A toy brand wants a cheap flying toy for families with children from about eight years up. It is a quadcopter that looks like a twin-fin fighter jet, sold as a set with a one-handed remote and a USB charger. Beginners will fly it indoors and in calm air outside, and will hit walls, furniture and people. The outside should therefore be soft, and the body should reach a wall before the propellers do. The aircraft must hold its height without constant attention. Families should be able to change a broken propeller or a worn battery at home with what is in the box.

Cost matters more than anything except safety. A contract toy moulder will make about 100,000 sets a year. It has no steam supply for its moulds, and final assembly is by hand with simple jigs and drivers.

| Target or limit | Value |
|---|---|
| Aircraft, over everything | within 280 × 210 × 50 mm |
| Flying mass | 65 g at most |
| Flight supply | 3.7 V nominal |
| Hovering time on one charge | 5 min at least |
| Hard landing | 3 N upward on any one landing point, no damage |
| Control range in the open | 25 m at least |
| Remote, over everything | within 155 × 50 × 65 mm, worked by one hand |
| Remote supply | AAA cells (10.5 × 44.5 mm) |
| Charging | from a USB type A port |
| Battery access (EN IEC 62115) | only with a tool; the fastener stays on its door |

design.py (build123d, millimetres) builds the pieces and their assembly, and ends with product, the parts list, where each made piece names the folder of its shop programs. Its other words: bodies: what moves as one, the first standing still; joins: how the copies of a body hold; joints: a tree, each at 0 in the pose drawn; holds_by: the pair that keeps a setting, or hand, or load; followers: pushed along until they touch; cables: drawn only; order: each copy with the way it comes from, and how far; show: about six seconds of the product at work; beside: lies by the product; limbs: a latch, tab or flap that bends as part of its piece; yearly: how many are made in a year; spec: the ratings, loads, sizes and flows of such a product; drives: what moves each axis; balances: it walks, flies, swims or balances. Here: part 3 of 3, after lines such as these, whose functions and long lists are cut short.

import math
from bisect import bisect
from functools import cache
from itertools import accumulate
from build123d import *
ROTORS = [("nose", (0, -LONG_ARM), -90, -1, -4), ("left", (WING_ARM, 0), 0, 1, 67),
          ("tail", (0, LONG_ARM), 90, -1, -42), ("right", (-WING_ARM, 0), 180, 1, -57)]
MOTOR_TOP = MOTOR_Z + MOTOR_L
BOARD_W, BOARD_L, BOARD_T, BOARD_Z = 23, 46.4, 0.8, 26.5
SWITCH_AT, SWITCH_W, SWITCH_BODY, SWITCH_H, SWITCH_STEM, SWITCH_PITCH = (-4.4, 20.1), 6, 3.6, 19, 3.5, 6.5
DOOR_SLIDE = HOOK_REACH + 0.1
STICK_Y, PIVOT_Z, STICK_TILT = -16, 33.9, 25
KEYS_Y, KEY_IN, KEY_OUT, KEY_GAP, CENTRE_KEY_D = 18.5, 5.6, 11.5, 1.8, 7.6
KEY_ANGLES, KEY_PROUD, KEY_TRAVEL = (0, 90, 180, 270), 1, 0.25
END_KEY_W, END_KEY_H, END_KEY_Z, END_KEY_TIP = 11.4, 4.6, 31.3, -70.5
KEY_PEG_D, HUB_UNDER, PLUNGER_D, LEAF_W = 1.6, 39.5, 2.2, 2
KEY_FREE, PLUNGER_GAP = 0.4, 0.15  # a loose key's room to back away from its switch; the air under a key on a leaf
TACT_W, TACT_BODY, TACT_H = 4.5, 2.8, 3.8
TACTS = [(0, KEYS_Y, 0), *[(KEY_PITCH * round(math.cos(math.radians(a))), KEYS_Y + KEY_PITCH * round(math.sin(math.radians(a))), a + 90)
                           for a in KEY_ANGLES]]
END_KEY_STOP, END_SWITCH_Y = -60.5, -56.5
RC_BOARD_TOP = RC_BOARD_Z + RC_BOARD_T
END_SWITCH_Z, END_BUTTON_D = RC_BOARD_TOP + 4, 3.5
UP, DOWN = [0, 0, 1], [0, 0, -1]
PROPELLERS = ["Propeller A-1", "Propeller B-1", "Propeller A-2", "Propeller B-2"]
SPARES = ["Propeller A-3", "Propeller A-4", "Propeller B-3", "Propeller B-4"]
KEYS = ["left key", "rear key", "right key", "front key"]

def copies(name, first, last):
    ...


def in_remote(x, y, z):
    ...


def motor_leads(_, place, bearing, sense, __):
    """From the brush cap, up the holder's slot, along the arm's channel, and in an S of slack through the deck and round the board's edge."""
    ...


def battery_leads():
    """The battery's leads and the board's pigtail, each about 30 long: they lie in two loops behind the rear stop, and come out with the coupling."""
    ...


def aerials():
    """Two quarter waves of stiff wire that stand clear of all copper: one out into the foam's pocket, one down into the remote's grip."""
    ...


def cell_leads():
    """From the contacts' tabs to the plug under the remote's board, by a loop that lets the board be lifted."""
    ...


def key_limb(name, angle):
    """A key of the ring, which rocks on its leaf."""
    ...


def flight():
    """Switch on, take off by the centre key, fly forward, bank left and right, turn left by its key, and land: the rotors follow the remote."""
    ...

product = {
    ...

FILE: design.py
    "joints": [
        *[{"name": f"{name} rotor", "type": "hinge", "on": "airframe", "moves": f"{name} rotor", "at": [*place, MOTOR_TOP],
           "axis": [0, 0, sense]} for name, place, _, sense, _ in ROTORS],
        {"name": "power", "type": "slide", "on": "airframe", "moves": "power button", "at": [*SWITCH_AT, BOARD_Z - SWITCH_BODY], "axis": UP,
         "range": [0, KEY_TRAVEL], "holds_by": ["Power button-1", "Power switch-1"]},
        {"name": "stick pitch", "type": "hinge", "on": "airframe", "moves": "yoke", "at": in_remote(0, STICK_Y, PIVOT_Z), "axis": [1, 0, 0],
         "range": [-STICK_TILT, STICK_TILT], "holds_by": ["Joystick yoke-1", "Joystick-1"]},
        {"name": "stick roll", "type": "hinge", "on": "yoke", "moves": "stick", "at": in_remote(0, STICK_Y, PIVOT_Z), "axis": [0, 1, 0],
         "range": [-STICK_TILT, STICK_TILT], "holds_by": ["Joystick lever-1", "Joystick yoke-1"]},
        {"name": "centre key", "type": "slide", "on": "airframe", "moves": "centre key", "at": in_remote(0, KEYS_Y, HUB_UNDER),
         "axis": DOWN, "range": [0, KEY_TRAVEL], "holds_by": ["Key button-1", "Key switch-1"]},
        *[{"name": f"{key} button", "type": "slide", "on": "airframe", "moves": f"{key} button",
           "at": in_remote(x, y, RC_BOARD_TOP + TACT_BODY), "axis": DOWN, "range": [0, KEY_TRAVEL]}
          for key, (x, y, _) in zip(KEYS, TACTS[1:])],
        {"name": "end key", "type": "slide", "on": "airframe", "moves": "end key", "at": in_remote(0, END_KEY_STOP, END_KEY_Z),
         "axis": [0, 1, 0], "range": [-KEY_FREE, KEY_TRAVEL]},
        {"name": "end button", "type": "slide", "on": "airframe", "moves": "end button", "at": in_remote(0, END_SWITCH_Y, END_SWITCH_Z),
         "axis": [0, 1, 0], "range": [0, KEY_TRAVEL]},
    ],
    "limbs": [key_limb(key, angle) for key, angle in zip(KEYS, KEY_ANGLES)],
    "followers": [*[{"joint": f"{key} button", "between": [f"Key button-{k}", key], "toward": -1} for k, key in enumerate(KEYS, 2)],
                  {"joint": "end button", "between": ["End button-1", "End key-1"], "toward": -1}],
    # A motor has 0.6 ohm and 0.7 mN m/A, and idles on 0.08 A: rated is its torque at 1.45 A, peak that at the controller's limit of 1.8 A.
    # At 3.7 V it turns its propeller 38,000 rpm on 1.45 A, and the four lift about 95 g. Within the battery's 5 A they lift 88 g when it is
    # full and 82 g when it is half spent.
    # The speed is that without load
    "drives": [{"joint": f"{r[0]} rotor", "by": [f"Motor-{k}", f"Motor rotor-{k}"], "rated": 0.00095, "peak": 0.0012, "speed": 50000 * 6}
               for k, r in enumerate(ROTORS, 1)],
    # Aircraft: the battery gives 3.7 V, 2.9 A hovering and 5 A at most, through its protection, the PH 2.0 plug and the pigtail to the flight board.
    #   Four motors: an AO3400A low-side switch (5.7 A), a flyback diode and a 33 milliohm shunt each, two leads along each arm to a 2.5 A plug.
    #   The controller reads the four shunts, holds each motor to 1.8 A and the battery to 5 A, and stops all four when one stays 0.2 s at its limit
    #   (a stall), on the end key, or on loss of signal.
    #   2.8 V, 60 mA, from a regulator that the power button starts and the controller keeps on: controller, radio with its aerial, inertial sensor,
    #   barometer and two lights, all on the board. With the regulator off the gate resistors hold all motors off.
    # Remote: two AAA cells give 3 V, 60 mA, through two leads, a 1.25 mm plug, a resettable fuse and a reverse guard to its board,
    #   which carries stick, keys, tilt sensor, radio with its aerial, buzzer and indicator.
    # Charger: USB 5 V, charging at 250 mA, all on its board; the battery is taken out and plugged into it.
    "cables": [
        *[wire for rotor in ROTORS for wire in motor_leads(*rotor)],
        *battery_leads(), *aerials(), *cell_leads(),
    ],
    "beside": ["Remote lower shell-1", "Charger shell-1", "Screwdriver handle-1", "Screwdriver blade-1", *SPARES],
    "order": [
        {"group": "flight board", "steps": [
            {"put": ["Flight board-1"]},
            {"put": copies("Motor socket", 1, 4), "from": UP, "travel": 10},
            {"put": ["Light-1", "Light-2"], "from": DOWN, "travel": 10},
            {"put": ["Power switch-1", "Power button-1"], "from": DOWN, "travel": 10},
            {"put": ["Sensor cap-1"], "from": UP, "travel": 10}]},
        {"group": "bay", "steps": [
            {"put": ["Battery bay-1"]},
            {"put": ["Door insert-1"], "from": UP, "travel": 12}]},
        {"group": "remote board", "steps": [
            {"put": ["Remote board-1"]},
            *[{"put": [f"Key switch-{k}", f"Key button-{k}"], "from": UP, "travel": 10} for k in range(1, 6)],
            {"put": ["End switch-1", "End button-1"], "from": UP, "travel": 15},
            {"put": ["Joystick-1", "Joystick yoke-1", "Joystick lever-1"], "from": UP, "travel": 15},
            {"put": ["Lead socket-1"], "from": DOWN, "travel": 10},
            {"put": ["Lead plug-1"], "from": DOWN, "travel": 10},
            {"put": ["Stick cap-1"], "from": UP, "travel": 25}]},
        {"group": "remote top", "steps": [
            {"put": ["Remote upper shell-1"]},
            {"put": ["Centre key-1"], "from": DOWN, "travel": 25},
            {"put": ["Key ring-1"], "from": DOWN, "travel": 25}]},
        {"group": "charger board", "steps": [
            {"put": ["Charger board-1"]},
            {"put": ["USB plug-1", "Charger socket-1"], "from": UP, "travel": 10}]},
        {"put": ["Cross frame-1"]},
        *[{"put": [f"Motor-{k}", f"Motor rotor-{k}"], "from": UP, "travel": 25} for k in range(1, 5)],
        {"put": copies("Motor cap", 1, 4), "from": UP, "travel": 16},
        {"put": copies("Foot", 1, 4), "from": DOWN, "travel": 6},
        {"put": ["Damping pad-1"], "from": UP, "travel": 15},
        {"put": ["Battery pad-1"], "from": DOWN, "travel": 20},
        {"put": ["@flight board"], "from": UP, "travel": 25},
        {"put": copies("Small screw", 5, 6), "from": UP, "travel": 10},
        {"put": copies("Motor plug", 1, 4), "from": UP, "travel": 5},  # each comes on its motor's leads
        {"put": ["@bay"], "from": DOWN, "travel": 22},
        {"put": copies("Small screw", 7, 8), "from": DOWN, "travel": 15},
        {"put": ["Airframe-1"], "from": UP, "travel": 30},
        {"put": ["Top cover-1"], "from": UP, "travel": 18},
        {"put": copies("Small screw", 1, 4), "from": UP, "travel": 20},
        {"put": PROPELLERS, "from": UP, "travel": 20},
        {"group": "coupling", "steps": [  # the socket hangs on the board's pigtail, the plug on the battery's leads
            {"put": ["Battery socket-1"]},
            {"put": ["Battery plug-1"], "from": [1, 0, 0], "travel": 8}]},
        {"put": ["@coupling"], "from": DOWN, "travel": 20},
        {"put": ["Battery-1"], "from": DOWN, "travel": 20},
        {"put": ["Battery door-1"], "path": [[0, -DOOR_SLIDE, 0], [0, 0, -15]]},
        {"put": ["Door screw-1"], "from": DOWN, "travel": 15},
        *[{"group": name, "steps": [{"put": [plate]}, {"put": [f"Cell spring-{k}"], "from": [0, way, 0], "travel": 6}]}
          for name, plate, k, way in (("bridge", "Cell bridge-1", 1, 1), ("minus contact", "Cell contact-2", 2, -1))],
        {"group": "remote", "steps": [
            {"put": ["Remote lower shell-1"]},
            {"put": ["Door insert-2"], "from": UP, "travel": 30},
            *[{"put": [plate], "from": DOWN, "travel": 20} for plate in ("Cell contact-1", "@minus contact", "@bridge")],
            {"put": ["@remote board"], "from": UP, "travel": 20},
            {"put": ["End key-1"], "from": UP, "travel": 30},
            {"put": ["@remote top"], "from": UP, "travel": 35},
            {"put": copies("Large screw", 1, 2), "from": DOWN, "travel": 35},
            {"put": ["Cell-1", "Cell-2"], "from": DOWN, "travel": 15},
            {"put": ["Cell door-1"], "path": [[0, DOOR_SLIDE, 0], [0, 0, -10]]},
            {"put": ["Door screw-2"], "from": DOWN, "travel": 15}]},
        {"put": ["@remote"], "from": [1, 0, 0], "travel": 30},
        {"put": ["Charger shell-1"], "from": UP, "travel": 60},
        {"put": ["@charger board"], "from": UP, "travel": 60},
        {"put": ["Charger lid-1"], "from": UP, "travel": 60},
        {"put": ["Screwdriver handle-1", "Screwdriver blade-1"], "from": UP, "travel": 60},
        {"put": SPARES, "from": UP, "travel": 60},
    ],
    "show": flight(),
    "spec": {"grams": 125, "volts": 3.7, "loads": [{"on": foot, "newtons": 3, "way": UP} for foot in copies("Foot", 1, 4)]},  # a hard landing
}
